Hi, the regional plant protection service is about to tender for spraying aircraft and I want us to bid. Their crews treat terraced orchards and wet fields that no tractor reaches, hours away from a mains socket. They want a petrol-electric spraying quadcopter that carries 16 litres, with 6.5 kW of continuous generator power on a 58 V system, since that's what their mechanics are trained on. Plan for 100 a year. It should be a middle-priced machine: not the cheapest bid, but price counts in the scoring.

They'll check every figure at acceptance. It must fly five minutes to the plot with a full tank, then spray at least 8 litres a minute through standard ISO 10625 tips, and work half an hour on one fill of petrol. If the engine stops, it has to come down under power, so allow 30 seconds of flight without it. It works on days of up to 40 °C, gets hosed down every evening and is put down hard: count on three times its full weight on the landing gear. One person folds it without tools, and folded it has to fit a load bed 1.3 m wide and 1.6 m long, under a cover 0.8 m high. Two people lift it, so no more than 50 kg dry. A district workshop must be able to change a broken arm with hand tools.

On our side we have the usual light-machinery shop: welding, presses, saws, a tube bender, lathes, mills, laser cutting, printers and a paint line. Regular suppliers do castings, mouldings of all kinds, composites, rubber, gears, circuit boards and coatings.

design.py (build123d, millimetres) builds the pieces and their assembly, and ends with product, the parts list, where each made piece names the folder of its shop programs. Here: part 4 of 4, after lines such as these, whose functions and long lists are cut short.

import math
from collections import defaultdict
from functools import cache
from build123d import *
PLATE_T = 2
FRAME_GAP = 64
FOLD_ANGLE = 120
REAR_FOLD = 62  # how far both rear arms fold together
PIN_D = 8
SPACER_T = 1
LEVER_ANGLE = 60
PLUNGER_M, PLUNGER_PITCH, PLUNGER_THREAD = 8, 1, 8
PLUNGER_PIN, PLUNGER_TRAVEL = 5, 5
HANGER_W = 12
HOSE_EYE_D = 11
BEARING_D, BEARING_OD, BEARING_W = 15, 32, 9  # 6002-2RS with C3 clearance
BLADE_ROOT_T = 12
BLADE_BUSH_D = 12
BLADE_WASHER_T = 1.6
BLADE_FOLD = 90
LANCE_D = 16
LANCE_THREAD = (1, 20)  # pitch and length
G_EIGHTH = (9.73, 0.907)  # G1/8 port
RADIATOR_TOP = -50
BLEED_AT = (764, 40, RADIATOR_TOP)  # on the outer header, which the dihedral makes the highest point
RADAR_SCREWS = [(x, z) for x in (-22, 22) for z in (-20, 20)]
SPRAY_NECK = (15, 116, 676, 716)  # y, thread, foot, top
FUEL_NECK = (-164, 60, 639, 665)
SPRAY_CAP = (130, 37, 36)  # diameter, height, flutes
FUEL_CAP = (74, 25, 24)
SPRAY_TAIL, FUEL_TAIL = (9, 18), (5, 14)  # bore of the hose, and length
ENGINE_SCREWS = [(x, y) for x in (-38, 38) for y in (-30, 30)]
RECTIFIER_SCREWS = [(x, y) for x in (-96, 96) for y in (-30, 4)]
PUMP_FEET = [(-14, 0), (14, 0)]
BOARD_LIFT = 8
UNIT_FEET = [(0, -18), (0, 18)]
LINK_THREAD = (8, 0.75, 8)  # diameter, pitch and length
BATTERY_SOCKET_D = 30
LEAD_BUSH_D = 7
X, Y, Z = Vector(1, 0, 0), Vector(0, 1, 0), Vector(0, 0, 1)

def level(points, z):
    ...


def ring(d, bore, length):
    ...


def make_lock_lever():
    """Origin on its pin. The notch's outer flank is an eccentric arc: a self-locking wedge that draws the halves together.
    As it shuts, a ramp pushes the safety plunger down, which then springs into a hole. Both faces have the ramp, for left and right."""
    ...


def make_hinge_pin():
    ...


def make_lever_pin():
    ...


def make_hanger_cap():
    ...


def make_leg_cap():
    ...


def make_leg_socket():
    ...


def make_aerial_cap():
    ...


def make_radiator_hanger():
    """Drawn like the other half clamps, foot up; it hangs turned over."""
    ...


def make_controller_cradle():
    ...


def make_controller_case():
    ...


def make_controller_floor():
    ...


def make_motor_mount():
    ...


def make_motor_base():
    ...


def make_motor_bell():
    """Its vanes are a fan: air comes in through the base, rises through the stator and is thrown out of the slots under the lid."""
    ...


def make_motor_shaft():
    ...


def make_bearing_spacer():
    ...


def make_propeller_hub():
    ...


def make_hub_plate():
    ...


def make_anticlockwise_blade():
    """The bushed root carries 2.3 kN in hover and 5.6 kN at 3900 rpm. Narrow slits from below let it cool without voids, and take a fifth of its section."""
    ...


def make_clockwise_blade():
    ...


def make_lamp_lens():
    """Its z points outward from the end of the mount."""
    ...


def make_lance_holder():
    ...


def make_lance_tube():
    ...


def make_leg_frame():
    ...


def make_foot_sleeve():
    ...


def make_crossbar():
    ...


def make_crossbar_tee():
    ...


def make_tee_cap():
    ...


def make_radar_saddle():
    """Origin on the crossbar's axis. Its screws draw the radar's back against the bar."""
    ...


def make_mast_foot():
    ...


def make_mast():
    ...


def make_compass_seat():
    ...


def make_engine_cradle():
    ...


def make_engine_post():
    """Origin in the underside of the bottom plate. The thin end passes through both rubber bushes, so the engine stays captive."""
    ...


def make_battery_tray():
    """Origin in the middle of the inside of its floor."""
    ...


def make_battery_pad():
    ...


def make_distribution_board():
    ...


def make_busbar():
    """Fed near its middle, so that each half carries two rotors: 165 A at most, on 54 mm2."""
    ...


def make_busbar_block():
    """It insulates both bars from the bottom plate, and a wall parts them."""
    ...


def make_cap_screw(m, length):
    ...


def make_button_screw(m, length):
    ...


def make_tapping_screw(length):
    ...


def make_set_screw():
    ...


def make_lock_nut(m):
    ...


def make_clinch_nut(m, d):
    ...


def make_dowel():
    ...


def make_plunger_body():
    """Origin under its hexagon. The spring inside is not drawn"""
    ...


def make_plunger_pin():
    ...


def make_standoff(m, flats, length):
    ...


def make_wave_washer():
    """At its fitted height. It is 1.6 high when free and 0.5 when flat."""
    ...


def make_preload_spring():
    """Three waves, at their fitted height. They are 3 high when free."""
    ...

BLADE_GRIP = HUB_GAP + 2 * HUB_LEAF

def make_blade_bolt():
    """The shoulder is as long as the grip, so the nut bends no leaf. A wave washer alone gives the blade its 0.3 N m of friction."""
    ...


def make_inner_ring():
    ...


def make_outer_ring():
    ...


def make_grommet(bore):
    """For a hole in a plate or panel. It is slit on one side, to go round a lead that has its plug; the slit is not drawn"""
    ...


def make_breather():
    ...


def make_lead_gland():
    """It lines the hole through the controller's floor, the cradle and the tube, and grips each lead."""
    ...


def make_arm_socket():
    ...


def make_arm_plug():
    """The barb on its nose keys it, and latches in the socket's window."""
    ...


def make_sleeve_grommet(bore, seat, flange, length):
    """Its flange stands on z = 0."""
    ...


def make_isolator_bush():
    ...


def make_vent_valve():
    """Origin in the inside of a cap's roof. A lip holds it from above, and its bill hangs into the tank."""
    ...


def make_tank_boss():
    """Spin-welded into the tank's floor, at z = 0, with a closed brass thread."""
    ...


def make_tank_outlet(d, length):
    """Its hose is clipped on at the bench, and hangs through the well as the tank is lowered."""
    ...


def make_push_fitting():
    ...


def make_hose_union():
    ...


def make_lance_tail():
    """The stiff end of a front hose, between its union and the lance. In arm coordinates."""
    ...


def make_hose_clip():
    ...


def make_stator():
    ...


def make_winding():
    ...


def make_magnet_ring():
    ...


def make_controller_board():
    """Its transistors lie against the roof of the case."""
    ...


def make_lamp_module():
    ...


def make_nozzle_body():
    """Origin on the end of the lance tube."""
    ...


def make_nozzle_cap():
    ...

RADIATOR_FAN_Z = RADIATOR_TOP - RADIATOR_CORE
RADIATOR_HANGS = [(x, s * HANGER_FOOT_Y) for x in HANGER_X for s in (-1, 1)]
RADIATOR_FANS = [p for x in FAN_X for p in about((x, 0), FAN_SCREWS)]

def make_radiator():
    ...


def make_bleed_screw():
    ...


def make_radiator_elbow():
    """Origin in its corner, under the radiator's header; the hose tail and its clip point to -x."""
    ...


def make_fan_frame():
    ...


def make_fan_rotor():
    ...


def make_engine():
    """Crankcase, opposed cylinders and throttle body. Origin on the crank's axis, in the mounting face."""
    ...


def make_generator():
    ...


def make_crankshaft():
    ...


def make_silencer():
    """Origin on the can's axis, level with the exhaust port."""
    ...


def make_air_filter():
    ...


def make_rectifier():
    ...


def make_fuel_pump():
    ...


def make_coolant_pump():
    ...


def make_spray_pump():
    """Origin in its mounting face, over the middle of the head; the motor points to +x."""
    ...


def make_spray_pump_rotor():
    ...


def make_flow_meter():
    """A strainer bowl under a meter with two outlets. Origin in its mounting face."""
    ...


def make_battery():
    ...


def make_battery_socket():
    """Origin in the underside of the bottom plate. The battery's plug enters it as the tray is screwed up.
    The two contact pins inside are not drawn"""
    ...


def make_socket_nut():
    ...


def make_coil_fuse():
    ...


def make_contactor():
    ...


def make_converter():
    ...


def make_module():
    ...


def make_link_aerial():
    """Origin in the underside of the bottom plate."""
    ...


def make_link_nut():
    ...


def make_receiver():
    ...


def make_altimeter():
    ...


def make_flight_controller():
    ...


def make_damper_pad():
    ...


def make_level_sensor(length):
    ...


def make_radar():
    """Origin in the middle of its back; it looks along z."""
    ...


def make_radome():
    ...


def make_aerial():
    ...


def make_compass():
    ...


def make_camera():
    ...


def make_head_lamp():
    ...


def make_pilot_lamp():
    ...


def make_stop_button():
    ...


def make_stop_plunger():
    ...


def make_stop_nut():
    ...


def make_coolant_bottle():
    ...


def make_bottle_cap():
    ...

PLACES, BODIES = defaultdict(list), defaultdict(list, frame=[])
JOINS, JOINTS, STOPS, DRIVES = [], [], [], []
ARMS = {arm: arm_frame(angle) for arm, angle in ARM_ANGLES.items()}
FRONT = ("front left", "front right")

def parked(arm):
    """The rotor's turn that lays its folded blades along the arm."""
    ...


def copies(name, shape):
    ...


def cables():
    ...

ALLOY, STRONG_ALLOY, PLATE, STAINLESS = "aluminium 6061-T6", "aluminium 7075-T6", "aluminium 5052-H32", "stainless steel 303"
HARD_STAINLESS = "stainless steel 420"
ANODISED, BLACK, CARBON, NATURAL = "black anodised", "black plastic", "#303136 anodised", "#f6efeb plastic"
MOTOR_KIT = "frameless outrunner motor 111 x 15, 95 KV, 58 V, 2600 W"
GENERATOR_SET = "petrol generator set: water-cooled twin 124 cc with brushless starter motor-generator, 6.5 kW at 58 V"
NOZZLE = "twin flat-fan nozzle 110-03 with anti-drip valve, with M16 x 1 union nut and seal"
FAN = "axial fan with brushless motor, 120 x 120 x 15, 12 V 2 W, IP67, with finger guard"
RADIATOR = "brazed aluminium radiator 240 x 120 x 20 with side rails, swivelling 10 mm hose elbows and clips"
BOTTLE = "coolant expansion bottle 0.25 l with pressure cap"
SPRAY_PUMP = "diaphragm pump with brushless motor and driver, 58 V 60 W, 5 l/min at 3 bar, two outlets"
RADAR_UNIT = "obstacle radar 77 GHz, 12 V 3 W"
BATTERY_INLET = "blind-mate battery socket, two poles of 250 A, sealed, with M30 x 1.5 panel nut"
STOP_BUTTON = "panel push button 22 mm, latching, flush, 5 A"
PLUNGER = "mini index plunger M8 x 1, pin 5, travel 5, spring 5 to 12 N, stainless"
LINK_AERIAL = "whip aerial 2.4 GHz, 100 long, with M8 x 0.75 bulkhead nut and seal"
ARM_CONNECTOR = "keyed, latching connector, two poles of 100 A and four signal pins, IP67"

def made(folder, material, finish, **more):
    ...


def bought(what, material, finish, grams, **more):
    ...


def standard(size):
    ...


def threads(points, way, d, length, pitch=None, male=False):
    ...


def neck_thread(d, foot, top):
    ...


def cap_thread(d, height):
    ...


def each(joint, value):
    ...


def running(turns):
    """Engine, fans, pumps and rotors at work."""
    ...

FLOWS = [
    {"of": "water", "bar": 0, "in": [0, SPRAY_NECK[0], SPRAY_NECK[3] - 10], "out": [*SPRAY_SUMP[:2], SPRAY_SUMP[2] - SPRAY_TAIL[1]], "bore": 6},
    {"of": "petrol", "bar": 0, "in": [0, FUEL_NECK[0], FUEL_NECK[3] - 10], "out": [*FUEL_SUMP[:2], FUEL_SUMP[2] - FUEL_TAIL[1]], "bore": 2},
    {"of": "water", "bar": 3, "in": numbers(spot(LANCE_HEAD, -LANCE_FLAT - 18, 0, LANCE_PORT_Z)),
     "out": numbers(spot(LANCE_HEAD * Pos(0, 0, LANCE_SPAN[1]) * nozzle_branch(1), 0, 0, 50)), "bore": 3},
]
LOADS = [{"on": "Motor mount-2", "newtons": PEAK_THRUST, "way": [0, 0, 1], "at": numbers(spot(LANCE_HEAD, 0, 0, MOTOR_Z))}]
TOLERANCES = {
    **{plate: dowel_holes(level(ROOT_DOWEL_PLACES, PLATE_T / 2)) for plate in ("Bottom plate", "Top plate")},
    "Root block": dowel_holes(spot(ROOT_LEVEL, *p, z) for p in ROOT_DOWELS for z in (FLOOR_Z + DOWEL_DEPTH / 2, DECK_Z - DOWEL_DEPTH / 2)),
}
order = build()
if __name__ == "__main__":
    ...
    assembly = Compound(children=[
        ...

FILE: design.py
        *copies("Lock lever", make_lock_lever()),  # Lock lever
        *copies("Hinge pin", make_hinge_pin()),  # Hinge pin
        *copies("Lever pin", make_lever_pin()),  # Lever pin
        *copies("Leg socket", make_leg_socket()),  # Leg socket
        *copies("Leg cap", make_leg_cap()),  # Leg cap
        *copies("Aerial cap", make_aerial_cap()),  # Aerial cap
        *copies("Radiator hanger", make_radiator_hanger()),  # Radiator hanger
        *copies("Hanger cap", make_hanger_cap()),  # Hanger cap
        *copies("Controller cradle", make_controller_cradle()),  # Controller cradle
        *copies("Controller case", make_controller_case()),  # Controller case
        *copies("Controller floor", make_controller_floor()),  # Controller floor
        *copies("Motor mount", make_motor_mount()),  # Motor mount
        *copies("Motor base", make_motor_base()),  # Motor base
        *copies("Motor bell", make_motor_bell()),  # Motor bell
        *copies("Motor shaft", make_motor_shaft()),  # Motor shaft
        *copies("Bearing spacer", make_bearing_spacer()),  # Bearing spacer
        *copies("Propeller hub", make_propeller_hub()),  # Propeller hub
        *copies("Hub plate", make_hub_plate()),  # Hub plate
        *copies("Anticlockwise blade", make_anticlockwise_blade()),  # Anticlockwise blade
        *copies("Clockwise blade", make_clockwise_blade()),  # Clockwise blade
        *copies("Lamp lens", make_lamp_lens()),  # Lamp lens
        *copies("Lance holder", make_lance_holder()),  # Lance holder
        *copies("Lance tube", make_lance_tube()),  # Lance tube
        *copies("Leg frame", make_leg_frame()),  # Leg frame
        *copies("Foot sleeve", make_foot_sleeve()),  # Foot sleeve
        *copies("Crossbar", make_crossbar()),  # Crossbar
        *copies("Crossbar tee", make_crossbar_tee()),  # Crossbar tee
        *copies("Tee cap", make_tee_cap()),  # Tee cap
        *copies("Radar saddle", make_radar_saddle()),  # Radar saddle
        *copies("Mast foot", make_mast_foot()),  # Mast foot
        *copies("Mast", make_mast()),  # Mast
        *copies("Compass seat", make_compass_seat()),  # Compass seat
        *copies("Engine cradle", make_engine_cradle()),  # Engine cradle
        *copies("Engine post", make_engine_post()),  # Engine post
        *copies("Battery tray", make_battery_tray()),  # Battery tray
        *copies("Battery pad", make_battery_pad()),  # Battery pad
        *copies("Distribution board", make_distribution_board()),  # Distribution board
        *copies("Busbar", make_busbar()),  # Busbar
        *copies("Busbar block", make_busbar_block()),  # Busbar block
        *copies("Cap screw M3x16", make_cap_screw(3, 16)),  # Cap screw M3x16
        *copies("Cap screw M3x20", make_cap_screw(3, 20)),  # Cap screw M3x20
        *copies("Cap screw M4x12", make_cap_screw(4, 12)),  # Cap screw M4x12
        *copies("Cap screw M4x16", make_cap_screw(4, 16)),  # Cap screw M4x16
        *copies("Cap screw M4x20", make_cap_screw(4, 20)),  # Cap screw M4x20
        *copies("Cap screw M4x40", make_cap_screw(4, 40)),  # Cap screw M4x40
        *copies("Cap screw M6x16", make_cap_screw(6, 16)),  # Cap screw M6x16
        *copies("Button screw M3x5", make_button_screw(3, 5)),  # Button screw M3x5
        *copies("Button screw M3x6", make_button_screw(3, 6)),  # Button screw M3x6
        *copies("Button screw M3x8", make_button_screw(3, 8)),  # Button screw M3x8
        *copies("Button screw M4x6", make_button_screw(4, 6)),  # Button screw M4x6
        *copies("Button screw M4x8", make_button_screw(4, 8)),  # Button screw M4x8
        *copies("Button screw M4x10", make_button_screw(4, 10)),  # Button screw M4x10
        *copies("Button screw M5x8", make_button_screw(5, 8)),  # Button screw M5x8
        *copies("Button screw M5x10", make_button_screw(5, 10)),  # Button screw M5x10
        *copies("Button screw M6x12", make_button_screw(6, 12)),  # Button screw M6x12
        *copies("Tapping screw 3.5x9.5", make_tapping_screw(9.5)),  # Tapping screw 3.5x9.5
        *copies("Tapping screw 3.5x16", make_tapping_screw(16)),  # Tapping screw 3.5x16
        *copies("Lock nut M4", make_lock_nut(4)),  # Lock nut M4
        *copies("Lock nut M6", make_lock_nut(6)),  # Lock nut M6
        *copies("Set screw", make_set_screw()),  # Set screw
        *copies("Clinch nut", make_clinch_nut(4, 7.9)),  # Clinch nut
        *copies("Clinch nut M5", make_clinch_nut(5, 8.7)),  # Clinch nut M5
        *copies("Dowel", make_dowel()),  # Dowel
        *copies("Blade washer", ring(16, 8.4, BLADE_WASHER_T)),  # Blade washer
        *copies("Bearing inner ring", make_inner_ring()),  # Bearing inner ring
        *copies("Bearing outer ring", make_outer_ring()),  # Bearing outer ring
        *copies("Pilot lamp", make_pilot_lamp()),  # Pilot lamp
        *copies("Large washer", ring(18, 6.4, 1.6)),  # Large washer
        *copies("Wave washer", make_wave_washer()),  # Wave washer
        *copies("Shim", ring(21, BEARING_D + 0.1, 1)),  # Shim
        *copies("Hinge spacer", ring(16, 8.2, SPACER_T)),  # Hinge spacer
        *copies("Blade bolt", make_blade_bolt()),  # Blade bolt
        *copies("Blade bush", ring(BLADE_BUSH_D, PIN_D + 0.02, BLADE_ROOT_T)),  # Blade bush
        *copies("Preload spring", make_preload_spring()),  # Preload spring
        *copies("Plunger body", make_plunger_body()),  # Plunger body
        *copies("Plunger pin", make_plunger_pin()),  # Plunger pin
        *copies("Pillar", make_standoff(4, 7, FRAME_GAP)),  # Pillar
        *copies("Board standoff", make_standoff(3, 5.5, BOARD_LIFT)),  # Board standoff
        *copies("Grommet 3", make_grommet(3)),  # Grommet 3
        *copies("Grommet 4.5", make_grommet(4.5)),  # Grommet 4.5
        *copies("Grommet 8", make_grommet(8)),  # Grommet 8
        *copies("Blanking grommet", make_grommet(0)),  # Blanking grommet
        *copies("Breather", make_breather()),  # Breather
        *copies("Lead gland", make_lead_gland()),  # Lead gland
        *copies("Arm socket", make_arm_socket()),  # Arm socket
        *copies("Arm plug", make_arm_plug()),  # Arm plug
        *copies("Lead bush", make_sleeve_grommet(4.6, LEAD_BUSH_D, 8.4, 6.5)),  # Lead bush
        *copies("Hose bush", make_sleeve_grommet(8.4, HOSE_EYE_D, 14, HANGER_W)),  # Hose bush
        *copies("Vent valve", make_vent_valve()),  # Vent valve
        *copies("Isolator bush", make_isolator_bush()),  # Isolator bush
        *copies("Tank boss", make_tank_boss()),  # Tank boss
        *copies("Spray outlet", make_tank_outlet(*SPRAY_TAIL)),  # Spray outlet
        *copies("Fuel outlet", make_tank_outlet(*FUEL_TAIL)),  # Fuel outlet
        *copies("Push fitting", make_push_fitting()),  # Push fitting
        *copies("Hose union", make_hose_union()),  # Hose union
        *copies("Lance tail", make_lance_tail()),  # Lance tail
        *copies("Hose clip", make_hose_clip()),  # Hose clip
        *copies("Stator", make_stator()),  # Stator
        *copies("Winding", make_winding()),  # Winding
        *copies("Magnet ring", make_magnet_ring()),  # Magnet ring
        *copies("Controller board", make_controller_board()),  # Controller board
        *copies("Lamp module", make_lamp_module()),  # Lamp module
        *copies("Nozzle body", make_nozzle_body()),  # Nozzle body
        *copies("Nozzle cap", make_nozzle_cap()),  # Nozzle cap
        *copies("Radiator", make_radiator()),  # Radiator
        *copies("Radiator elbow", make_radiator_elbow()),  # Radiator elbow
        *copies("Bleed screw", make_bleed_screw()),  # Bleed screw
        *copies("Fan frame", make_fan_frame()),  # Fan frame
        *copies("Fan rotor", make_fan_rotor()),  # Fan rotor
        *copies("Engine", make_engine()),  # Engine
        *copies("Generator", make_generator()),  # Generator
        *copies("Crankshaft", make_crankshaft()),  # Crankshaft
        *copies("Silencer", make_silencer()),  # Silencer
        *copies("Air filter", make_air_filter()),  # Air filter
        *copies("Rectifier", make_rectifier()),  # Rectifier
        *copies("Fuel pump", make_fuel_pump()),  # Fuel pump
        *copies("Coolant pump", make_coolant_pump()),  # Coolant pump
        *copies("Coolant bottle", make_coolant_bottle()),  # Coolant bottle
        *copies("Bottle cap", make_bottle_cap()),  # Bottle cap
        *copies("Spray pump", make_spray_pump()),  # Spray pump
        *copies("Spray pump rotor", make_spray_pump_rotor()),  # Spray pump rotor
        *copies("Flow meter", make_flow_meter()),  # Flow meter
        *copies("Battery", make_battery()),  # Battery
        *copies("Battery socket", make_battery_socket()),  # Battery socket
        *copies("Socket nut", make_socket_nut()),  # Socket nut
        *copies("Coil fuse", make_coil_fuse()),  # Coil fuse
        *copies("Contactor", make_contactor()),  # Contactor
        *copies("Precharger", make_module()),  # Precharger
        *copies("Converter", make_converter()),  # Converter
        *copies("Backup converter", make_module()),  # Backup converter
        *copies("Receiver", make_receiver()),  # Receiver
        *copies("Link aerial", make_link_aerial()),  # Link aerial
        *copies("Link nut", make_link_nut()),  # Link nut
        *copies("Altimeter", make_altimeter()),  # Altimeter
        *copies("Flight controller", make_flight_controller()),  # Flight controller
        *copies("Damper pad", make_damper_pad()),  # Damper pad
        *copies("Level sensor", make_level_sensor(140)),  # Level sensor
        *copies("Fuel sensor", make_level_sensor(90)),  # Fuel sensor
        *copies("Radar", make_radar()),  # Radar
        *copies("Radome", make_radome()),  # Radome
        *copies("Aerial", make_aerial()),  # Aerial
        *copies("Compass", make_compass()),  # Compass
        *copies("Camera", make_camera()),  # Camera
        *copies("Head lamp", make_head_lamp()),  # Head lamp
        *copies("Stop button", make_stop_button()),  # Stop button
        *copies("Stop plunger", make_stop_plunger()),  # Stop plunger
        *copies("Stop nut", make_stop_nut()),  # Stop nut
    ])

    product = {
        "name": "Petrol-electric spraying quadcopter",
        "yearly": 100,
        "pieces": {
            "Bottom plate": made("bottom_plate", ALLOY, ANODISED),
            "Top plate": made("top_plate", ALLOY, ANODISED),
            "Nose panel": made("nose_panel", PLATE, ANODISED),
            "Left panel": made("left_panel", PLATE, ANODISED),
            "Plain panel": made("plain_panel", PLATE, ANODISED),
            "Tank mat": made("tank_mat", "foam", "black foam"),
            "Panel seal": made("panel_seal", "foam", "black foam"),
            "Well": made("well", "PA12", BLACK),
            "Well seal": made("well_seal", "foam", "black foam"),
            "Camera housing": made("camera_housing", "PA12", BLACK),
            "Bottle bracket": made("bottle_bracket", "PA12", BLACK),
            "Root block": made("root_block", ALLOY, ANODISED),
            "Spray tank": made("spray_tank", "HDPE", NATURAL),
            "Fuel tank": made("fuel_tank", "HDPE", NATURAL),
            "Spray neck": made("spray_neck", "HDPE", NATURAL, threads=neck_thread(*SPRAY_NECK[1:])),
            "Fuel neck": made("fuel_neck", "HDPE", NATURAL, threads=neck_thread(*FUEL_NECK[1:])),
            "Spray cap": made("spray_cap", "PP", BLACK, threads=cap_thread(SPRAY_NECK[1], SPRAY_CAP[1])),
            "Fuel cap": made("fuel_cap", "HDPE", "#ff9d0a plastic", threads=cap_thread(FUEL_NECK[1], FUEL_CAP[1])),
            "Spray gasket": made("spray_gasket", "rubber EPDM", "black rubber"),
            "Fuel gasket": made("fuel_gasket", "rubber NBR", "black rubber"),
            "Stub tube": made("stub_tube", ALLOY, CARBON),
            "Arm tube": made("arm_tube", ALLOY, CARBON),
            "Cable clamp": made("cable_clamp", "rubber NBR", "black rubber"),
            "Hinge fork": made("hinge_fork", ALLOY, ANODISED),
            "Hinge knuckle": made("hinge_knuckle", ALLOY, ANODISED),
            "Lock lever": made("lock_lever", STRONG_ALLOY, ANODISED),
            "Hinge pin": made("hinge_pin", HARD_STAINLESS, "stainless steel"),
            "Lever pin": made("lever_pin", HARD_STAINLESS, "stainless steel"),
            "Leg socket": made("leg_socket", ALLOY, ANODISED),
            "Leg cap": made("leg_cap", ALLOY, ANODISED),
            "Aerial cap": made("aerial_cap", ALLOY, ANODISED),
            "Radiator hanger": made("radiator_hanger", ALLOY, ANODISED),
            "Hanger cap": made("hanger_cap", ALLOY, ANODISED),
            "Controller cradle": made("controller_cradle", ALLOY, ANODISED),
            "Controller case": made("controller_case", ALLOY, ANODISED),
            "Controller floor": made("controller_floor", PLATE, ANODISED),
            "Motor mount": made("motor_mount", ALLOY, ANODISED),
            "Motor base": made("motor_base", ALLOY, ANODISED),
            "Motor bell": made("motor_bell", ALLOY, ANODISED),
            "Motor shaft": made("motor_shaft", HARD_STAINLESS, "stainless steel"),
            "Bearing spacer": made("bearing_spacer", STAINLESS, "stainless steel"),
            "Propeller hub": made("propeller_hub", STRONG_ALLOY, ANODISED),
            "Hub plate": made("hub_plate", STRONG_ALLOY, ANODISED),
            "Anticlockwise blade": made("anticlockwise_blade", "PA6-GF30", "#8f9196 plastic"),
            "Clockwise blade": made("clockwise_blade", "PA6-GF30", "#8f9196 plastic"),
            "Lamp lens": made("lamp_lens", "PC", "clear"),
            "Lance holder": made("lance_holder", ALLOY, ANODISED),
            "Lance tube": made("lance_tube", ALLOY, ANODISED, threads=threads([(0, 0, 0)], Z, LANCE_D, LANCE_THREAD[1], LANCE_THREAD[0], male=True)),
            "Leg frame": made("leg_frame", "aluminium 6063-T6", ANODISED),
            "Foot sleeve": made("foot_sleeve", "foam", "#3c3c40 rubber"),
            "Crossbar": made("crossbar", ALLOY, ANODISED),
            "Crossbar tee": made("crossbar_tee", "PA12", BLACK),
            "Tee cap": made("tee_cap", "PA12", BLACK),
            "Radar saddle": made("radar_saddle", "PA12", BLACK),
            "Mast foot": made("mast_foot", "PA12", BLACK),
            "Mast": made("mast", ALLOY, ANODISED),
            "Compass seat": made("compass_seat", "PA12", BLACK),
            "Engine cradle": made("engine_cradle", PLATE, ANODISED),
            "Engine post": made("engine_post", ALLOY, ANODISED),
            "Battery tray": made("battery_tray", PLATE, ANODISED),
            "Battery pad": made("battery_pad", "foam", "black foam"),
            "Distribution board": made("distribution_board", "FR4", "#20301f plastic"),
            "Busbar": made("busbar", "copper", "tin"),
            "Busbar block": made("busbar_block", "PA12", BLACK),
            "Cap screw M3x16": standard("ISO4762 M3x16"),
            "Cap screw M3x20": standard("ISO4762 M3x20"),
            "Cap screw M4x12": standard("ISO4762 M4x12"),
            "Cap screw M4x16": standard("ISO4762 M4x16"),
            "Cap screw M4x20": standard("ISO4762 M4x20"),
            "Cap screw M4x40": standard("ISO4762 M4x40"),
            "Cap screw M6x16": standard("ISO4762 M6x16"),
            "Button screw M3x5": standard("ISO7380 M3x5"),
            "Button screw M3x6": standard("ISO7380 M3x6"),
            "Button screw M3x8": standard("ISO7380 M3x8"),
            "Button screw M4x6": standard("ISO7380 M4x6"),
            "Button screw M4x8": standard("ISO7380 M4x8"),
            "Button screw M4x10": standard("ISO7380 M4x10"),
            "Button screw M5x8": standard("ISO7380 M5x8"),
            "Button screw M5x10": standard("ISO7380 M5x10"),
            "Button screw M6x12": standard("ISO7380 M6x12"),
            "Tapping screw 3.5x9.5": standard("TAPPING 3.5x9.5"),
            "Tapping screw 3.5x16": standard("TAPPING 3.5x16"),
            "Lock nut M4": standard("ISO10511 M4"),
            "Lock nut M6": standard("ISO7040 M6"),

            "Set screw": standard("ISO4026 M3x4"),
            "Clinch nut": {"bought": "CLINCH M4"},
            "Clinch nut M5": {"bought": "CLINCH M5"},
            "Dowel": standard("ISO2338 5x10"),
            "Blade washer": {"bought": "NYLON M8"},
            "Bearing inner ring": {"bought": "BEARING 6002"},
            "Bearing outer ring": {"bought": "BEARING 6002"},
            "Pilot lamp": {"bought": "LED 5", "finish": "white plastic"},
            "Large washer": bought("large washer ISO 7093 M6, 18 x 1.6", "stainless steel 304", "stainless steel", 2.8),
            "Wave washer": bought("curved spring washer 8.4 x 16 x 0.5, 1.6 high when free, zinc-plated", "spring steel", "stainless steel", 0.6, flexible=True),
            "Shim": bought("shim ring 15 x 21 x 1, steel, DIN 988", "steel", "steel", 1.3),
            "Hinge spacer": bought("acetal thrust washer 8.2 x 16 x 1", "acetal (POM)", "white plastic", 0.2),
            "Blade bolt": bought("low-head shoulder screw 8 x 25, M6, 12.9", "alloy steel 12.9", "stainless steel", 15,
                                 threads=threads([(0, 0, -BLADE_GRIP)], -Z, 6, 8, male=True)),
            "Blade bush": bought("sintered bronze bush 8 x 12 x 12", "sintered bronze", "bronze", 5),
            "Preload spring": bought("wave spring for a 32 mm bearing, 26.4 x 31.6 x 0.4, 3 high when free, 80 N at 1.6", "spring steel", "steel", 0.8, flexible=True),
            "Plunger body": bought(PLUNGER, "stainless steel 303", "stainless steel", 3.2,
                                   threads=threads([(0, 0, 0)], -Z, PLUNGER_M, PLUNGER_THREAD, PLUNGER_PITCH, male=True)),
            "Plunger pin": bought(PLUNGER, "stainless steel 420 with a nylon knob", BLACK, 3.8),
            "Pillar": bought("hexagon standoff M4 x 64, female-female, aluminium", "aluminium 6061", ANODISED, 7,
                             threads=threads([(0, 0, 0)], Z, 4, 10) + threads([(0, 0, FRAME_GAP)], -Z, 4, 10)),
            "Board standoff": bought("brass hexagon board spacer, 8 long, tapped M3 through", "brass", "brass", 1.4,
                                     threads=threads([(0, 0, 0)], Z, 3, 4) + threads([(0, 0, BOARD_LIFT)], -Z, 3, 4)),
            "Grommet 3": bought("oil-resistant split grommet, bore 3, groove 14 x 2, flange 18", "rubber NBR", "black rubber", 1.5),
            "Grommet 4.5": bought("oil-resistant split grommet, bore 4.5, groove 14 x 2, flange 18", "rubber NBR", "black rubber", 1.4),
            "Grommet 8": bought("oil-resistant split grommet, bore 8, groove 14 x 2, flange 18", "rubber NBR", "black rubber", 1.2),
            "Blanking grommet": bought("oil-resistant blanking grommet, groove 14 x 2, flange 18", "rubber NBR", "black rubber", 1.5),
            "Breather": bought("snap-in breather with a PTFE membrane, groove 14 x 2, IP67", "rubber NBR", "black rubber", 1.8),
            "Lead gland": bought("four-way sealing insert for a 22 mm hole, leads of 6, 6, 4 and 3", "rubber EPDM", "black rubber", 4),
            "Arm socket": bought(f"{ARM_CONNECTOR}, socket", "PA6", BLACK, 14),
            "Arm plug": bought(f"{ARM_CONNECTOR}, plug", "PA6", BLACK, 13),
            "Lead bush": bought("rubber sleeve grommet, 4.6 x 7 x 6.5, with one flange", "rubber EPDM", "black rubber", 0.2),
            "Hose bush": bought("rubber sleeve grommet, 8.4 x 11 x 12, with one flange", "rubber NBR", "black rubber", 0.8),
            "Vent valve": bought("duckbill vent valve for a 6 mm hole, in at 3 mbar, out at 100, FKM", "rubber FKM", "black rubber", 0.6),
            "Isolator bush": bought("anti-vibration bush 26 x 10 x 9, 55 Shore A", "rubber CR", "black rubber", 4.5),
            "Tank boss": bought("spin-weld boss with a closed M5 brass insert", "HDPE", "white plastic", 5, threads=threads([(0, 0, -3)], Z, 5, 10)),
            "Spray outlet": bought("spin-weld hose tail, 9 mm", "HDPE", "white plastic", 2.5),
            "Fuel outlet": bought("spin-weld hose tail with gauze, 5 mm", "HDPE", "white plastic", 2.2),
            "Push fitting": bought("push-in fitting G1/8, 8 mm tube, straight, 10 bar", "acetal (POM)", BLACK, 5,
                                   threads=threads([(0, 0, 0)], -Z, G_EIGHTH[0], 6, G_EIGHTH[1], male=True)),
            "Hose union": bought("push-in union, 8 mm tube, 10 bar", "acetal (POM)", BLACK, 6),
            "Lance tail": bought("nylon tube 8 x 6, 55 long", "PA6", "#dfe3ea plastic", 1.4, flexible=True),
            "Hose clip": bought("cable tie 4.8 x 200 with a hose saddle, nylon", "PA6", BLACK, 2, flexible=True),
            "Stator": bought(MOTOR_KIT, "electrical steel", "steel", 400),
            "Winding": bought(MOTOR_KIT, "copper", "copper", 260),
            "Magnet ring": bought(MOTOR_KIT, "steel with neodymium magnets", BLACK, 250),
            "Controller board": bought("field-oriented speed controller board, 58 V, 100 A, 150 A peak, CAN, potted", "FR4", "green plastic", 125),
            "Lamp module": bought("LED position lamp module 12 V 3 W", "aluminium", "white plastic", 9),
            "Nozzle body": bought(NOZZLE, "acetal (POM)", BLACK, 58, threads=threads([(0, 0, 18)], -Z, LANCE_D, 16, LANCE_THREAD[0])),
            "Nozzle cap": bought(NOZZLE, "acetal (POM)", "#1c9a6c plastic", 8),
            "Radiator": bought(RADIATOR, "aluminium 3003", "black paint", 560,
                               threads=threads([*level(RADIATOR_HANGS, RADIATOR_TOP), BLEED_AT], -Z, 4, 8) + threads(level(RADIATOR_FANS, RADIATOR_FAN_Z), Z, 3, 7)),
            "Radiator elbow": bought(RADIATOR, "aluminium 3003", "aluminium", 14),
            "Bleed screw": bought("bleed screw M4 with sealing washer", "brass", "nickel", 1.8, threads=threads([(0, 0, 0)], -Z, 4, 6, male=True)),
            "Fan frame": bought(FAN, "PBT-GF30", BLACK, 55),
            "Fan rotor": bought(FAN, "PBT-GF30", BLACK, 40),
            "Engine": bought(GENERATOR_SET, "aluminium A356", "#77787c paint", 3900, threads=threads(level(ENGINE_SCREWS, 0), -Z, 6, 14)),
            "Generator": bought(GENERATOR_SET, "aluminium, steel and copper", "black paint", 1700),
            "Crankshaft": bought(GENERATOR_SET, "steel with neodymium magnets", "steel", 1400),
            "Silencer": bought(GENERATOR_SET, "stainless steel 304", "stainless steel", 260, inside="black paint"),
            "Air filter": bought(GENERATOR_SET, "pleated gauze in rubber", "#3d3d44 plastic", 130),
            "Rectifier": bought("generator controller with rectifier, injection and ignition, 58 V 120 A, potted", "aluminium", "#cfc5b2 paint", 850,
                                threads=threads(level(RECTIFIER_SCREWS, 0), Z, 4, 10)),
            "Fuel pump": bought("in-line petrol pump with filter and regulator, 12 V 15 W, 3 bar", "aluminium", "aluminium", 110,
                                threads=threads(level(PUMP_FEET, 0), Z, 4, 8)),
            "Coolant pump": bought("brushless coolant pump 12 V 20 W, 12 l/min, two inlets and a fill port", "PPS-GF40", BLACK, 190,
                                   threads=threads(level(PUMP_FEET, 0), Z, 4, 8)),
            "Coolant bottle": bought(BOTTLE, "PP", "#efe9e4 plastic", 52),
            "Bottle cap": bought(BOTTLE, "aluminium", "aluminium", 55),
            "Spray pump": bought(SPRAY_PUMP, "PP-GF30", BLACK, 270),
            "Spray pump rotor": bought(SPRAY_PUMP, "steel with neodymium magnets", ANODISED, 120),
            "Flow meter": bought("flow meter with strainer and two outlets, 12 V, 10 l/min", "PP", BLACK, 130),
            "Battery": bought("hard-case lithium-polymer battery 14S 51.8 V 6 Ah 40 C, with protection, 250 A fuse, thermistor and plug", "PC-ABS V0", "#2a2a30 plastic", 2050),
            "Battery socket": bought(BATTERY_INLET, "PBT-GF30", BLACK, 30, threads=threads([(0, 0, 0)], Z, BATTERY_SOCKET_D, 12, 1.5, male=True)),
            "Socket nut": bought(BATTERY_INLET, "PBT-GF30", BLACK, 3, threads=threads([(0, 0, PLATE_T)], Z, BATTERY_SOCKET_D, 5, 1.5)),
            "Coil fuse": bought("in-line fuse holder with adhesive foot and a slow 3 A 80 V fuse", "PA6", BLACK, 8),
            "Contactor": bought("sealed DC contactor 300 A with economiser, 58 V coil", "PBT-GF30", BLACK, 170, threads=threads(level(UNIT_FEET, 0), Z, 4, 8)),
            "Precharger": bought("precharge module 58 V, 10 ohm 25 W, with an output for the contactor's coil and one that inhibits loads, potted",
                                 "aluminium", "aluminium", 35, threads=threads(level(UNIT_FEET, 0), Z, 4, 8)),
            "Converter": bought("DC converter 58 V to 12 V, 150 W, with inhibit input, potted", "aluminium", "aluminium", 120,
                                threads=threads(level(UNIT_FEET, 0), Z, 4, 8)),
            "Backup converter": bought("DC converter 58 V to 12 V, 36 W, with inhibit input, potted", "aluminium", "aluminium", 35,
                                       threads=threads(level(UNIT_FEET, 0), Z, 4, 8)),
            "Receiver": bought("RTK receiver with command, telemetry and video link, 12 V 6 W", "aluminium", ANODISED, 80, threads=threads(level(UNIT_FEET, 0), Z, 4, 8)),
            "Link aerial": bought(LINK_AERIAL, "TPU", BLACK, 12, threads=threads([(0, 0, 0)], Z, LINK_THREAD[0], LINK_THREAD[2], LINK_THREAD[1], male=True)),
            "Link nut": bought(LINK_AERIAL, "nickel brass", "nickel", 1.4, threads=threads([(0, 0, PLATE_T)], Z, LINK_THREAD[0], 3, LINK_THREAD[1])),
            "Altimeter": bought("terrain radar 24 GHz, 12 V 2 W", "PC", BLACK, 55),
            "Flight controller": bought("flight controller with inertial unit and barometer, 12 V 4 W, CAN", "aluminium", "aluminium", 90),
            "Damper pad": bought("double-sided damping foam pad 40 x 54 x 2", "foam", "black foam", 1),
            "Level sensor": bought("capacitive level sensor 12 V in a spin-weld sleeve, 140 long", "HDPE", "white plastic", 20),
            "Fuel sensor": bought("capacitive level sensor 12 V for petrol, in a spin-weld sleeve, 90 long", "HDPE", "white plastic", 15),
            "Radar": bought(RADAR_UNIT, "aluminium", ANODISED, 120, threads=threads(level(RADAR_SCREWS, 0), Z, 4, 10)),
            "Radome": bought(RADAR_UNIT, "PC", "#a2a0a0 plastic", 15),
            "Aerial": bought("RTK helix aerial, 28 mm", "ABS", BLACK, 25),
            "Compass": bought("satellite receiver with compass, 5 V 1 W", "ABS", "white plastic", 45),
            "Camera": bought("pilot camera module 12 V 2 W, 16 mm", "aluminium and glass", BLACK, 12),
            "Head lamp": bought("LED spot lamp 12 V 3 W, 20 mm", "aluminium and PC", "#f1efe6 plastic", 12),
            "Stop button": bought(STOP_BUTTON, "stainless steel 304", "stainless steel", 28.8, threads=threads([(0, 0, 0)], -Z, 22, 16, 1, male=True)),
            "Stop plunger": bought(STOP_BUTTON, "stainless steel 304", "stainless steel", 4.8),
            "Stop nut": bought(STOP_BUTTON, "nickel brass", "nickel", 5, threads=threads([(0, 0, -PLATE_T)], -Z, 22, 3, 1)),
        },
        "bodies": BODIES,
        "joins": JOINS,
        "joints": JOINTS,
        "stops": STOPS,
        "drives": DRIVES,
        "tools": [{"on": "Spray tank-1", "at": [0, 30, 570], "payload_kg": 16}],
        "balances": True,
        "tolerances": TOLERANCES,
        # Rails. 58 V, 330 A at peak: two copper busbars. The rectifier (120 A, 16 mm2) feeds them directly; the buffer battery (240 A, own 250 A
        #   fuse, 25 mm2) through the 300 A contactor. The board takes 6 A from them, and fuses both pumps and both converters.
        # 12 V: the converter (12 A). Every branch has its own fuse on the board: engine 7 A, arms 2 A, each pair of fans 1 A, each head lamp 0.5 A.
        #   Flight controller and receiver (3 A fuse) are fed through diodes from it and from the backup converter (3 A), which feeds nothing else.
        # Rotor motors: a 100 A (150 A peak) controller on each arm, sensorless, without brake; hover takes 64 A in the phases and 37 A from the bus,
        #   peak thrust 108 A and 82 A. Plus and minus (10 mm2, lugs on the busbars) and a CAN and 12 V lead run inside the tubes, with a plug
        #   at the fold; three phase leads go on to the winding, and one lead to the position lamp.
        # Spray pumps: their own drivers, 58 V 1 A, each behind a 3 A fuse, one lead each with CAN.
        # Engine: the rectifier drives the starter-generator, injector, throttle, plugs, fuel pump and coolant pump; a lead to the board with 12 V, CAN and RUN.
        # Fans, head lamps and pilot lamp: from the board.
        # Flight controller inputs: radar, altimeter, flow meter, spray level, fuel level and compass, a lead each; the receiver by CAN.
        # Receiver: two RTK aerials, two link aerials under the tail (command, telemetry, corrections and video) and the camera, a coax each.
        # Stop button: it switches RUN, which comes from the battery through a 3 A fuse. RUN charges the bus through the precharger's 10 ohm (5.8 A
        #   at most), which closes the contactor once the bus is up; it also enables the rectifier and the ignition. Pressed, it cuts both sources.
        #   While it charges, the precharger holds both converters off by a lead to their inhibit inputs; with that lead open they run.
        "cables": cables(),
        "order": order,
        "show": [
            {"move": {**each("safety", PLUNGER_TRAVEL), **each("index", PLUNGER_TRAVEL)}, "seconds": 0.2},
            {"move": each("lock", LEVER_ANGLE), "seconds": 0.3},
            {"move": {**each("blade 1", BLADE_FOLD), **each("blade 2", -BLADE_FOLD), **{f"{arm} rotor": parked(arm) for arm in ARMS}}, "seconds": 0.5},
            {"move": {f"{arm} fold": FOLD_ANGLE if arm in FRONT else REAR_FOLD for arm in ARMS}, "seconds": 0.8},
            {"move": each("index", 0), "seconds": 0.2},
            {"move": each("index", PLUNGER_TRAVEL), "seconds": 0.2},
            {"move": each("fold", 0), "seconds": 0.8},
            {"move": {**each("lock", 0), **each("blade 1", 0), **each("blade 2", 0)}, "seconds": 0.5},
            {"move": {**each("safety", 0), **each("index", 0)}, "seconds": 0.2},
            {"light": True, "seconds": 0.2},
            {"move": running(4), "seconds": 3.1, "steady": True},
        ],
        "spec": {"grams": 36000, "volts": 58, "watts": 6500, "size": [None, None, 720], "flows": FLOWS, "loads": LOADS},
    }
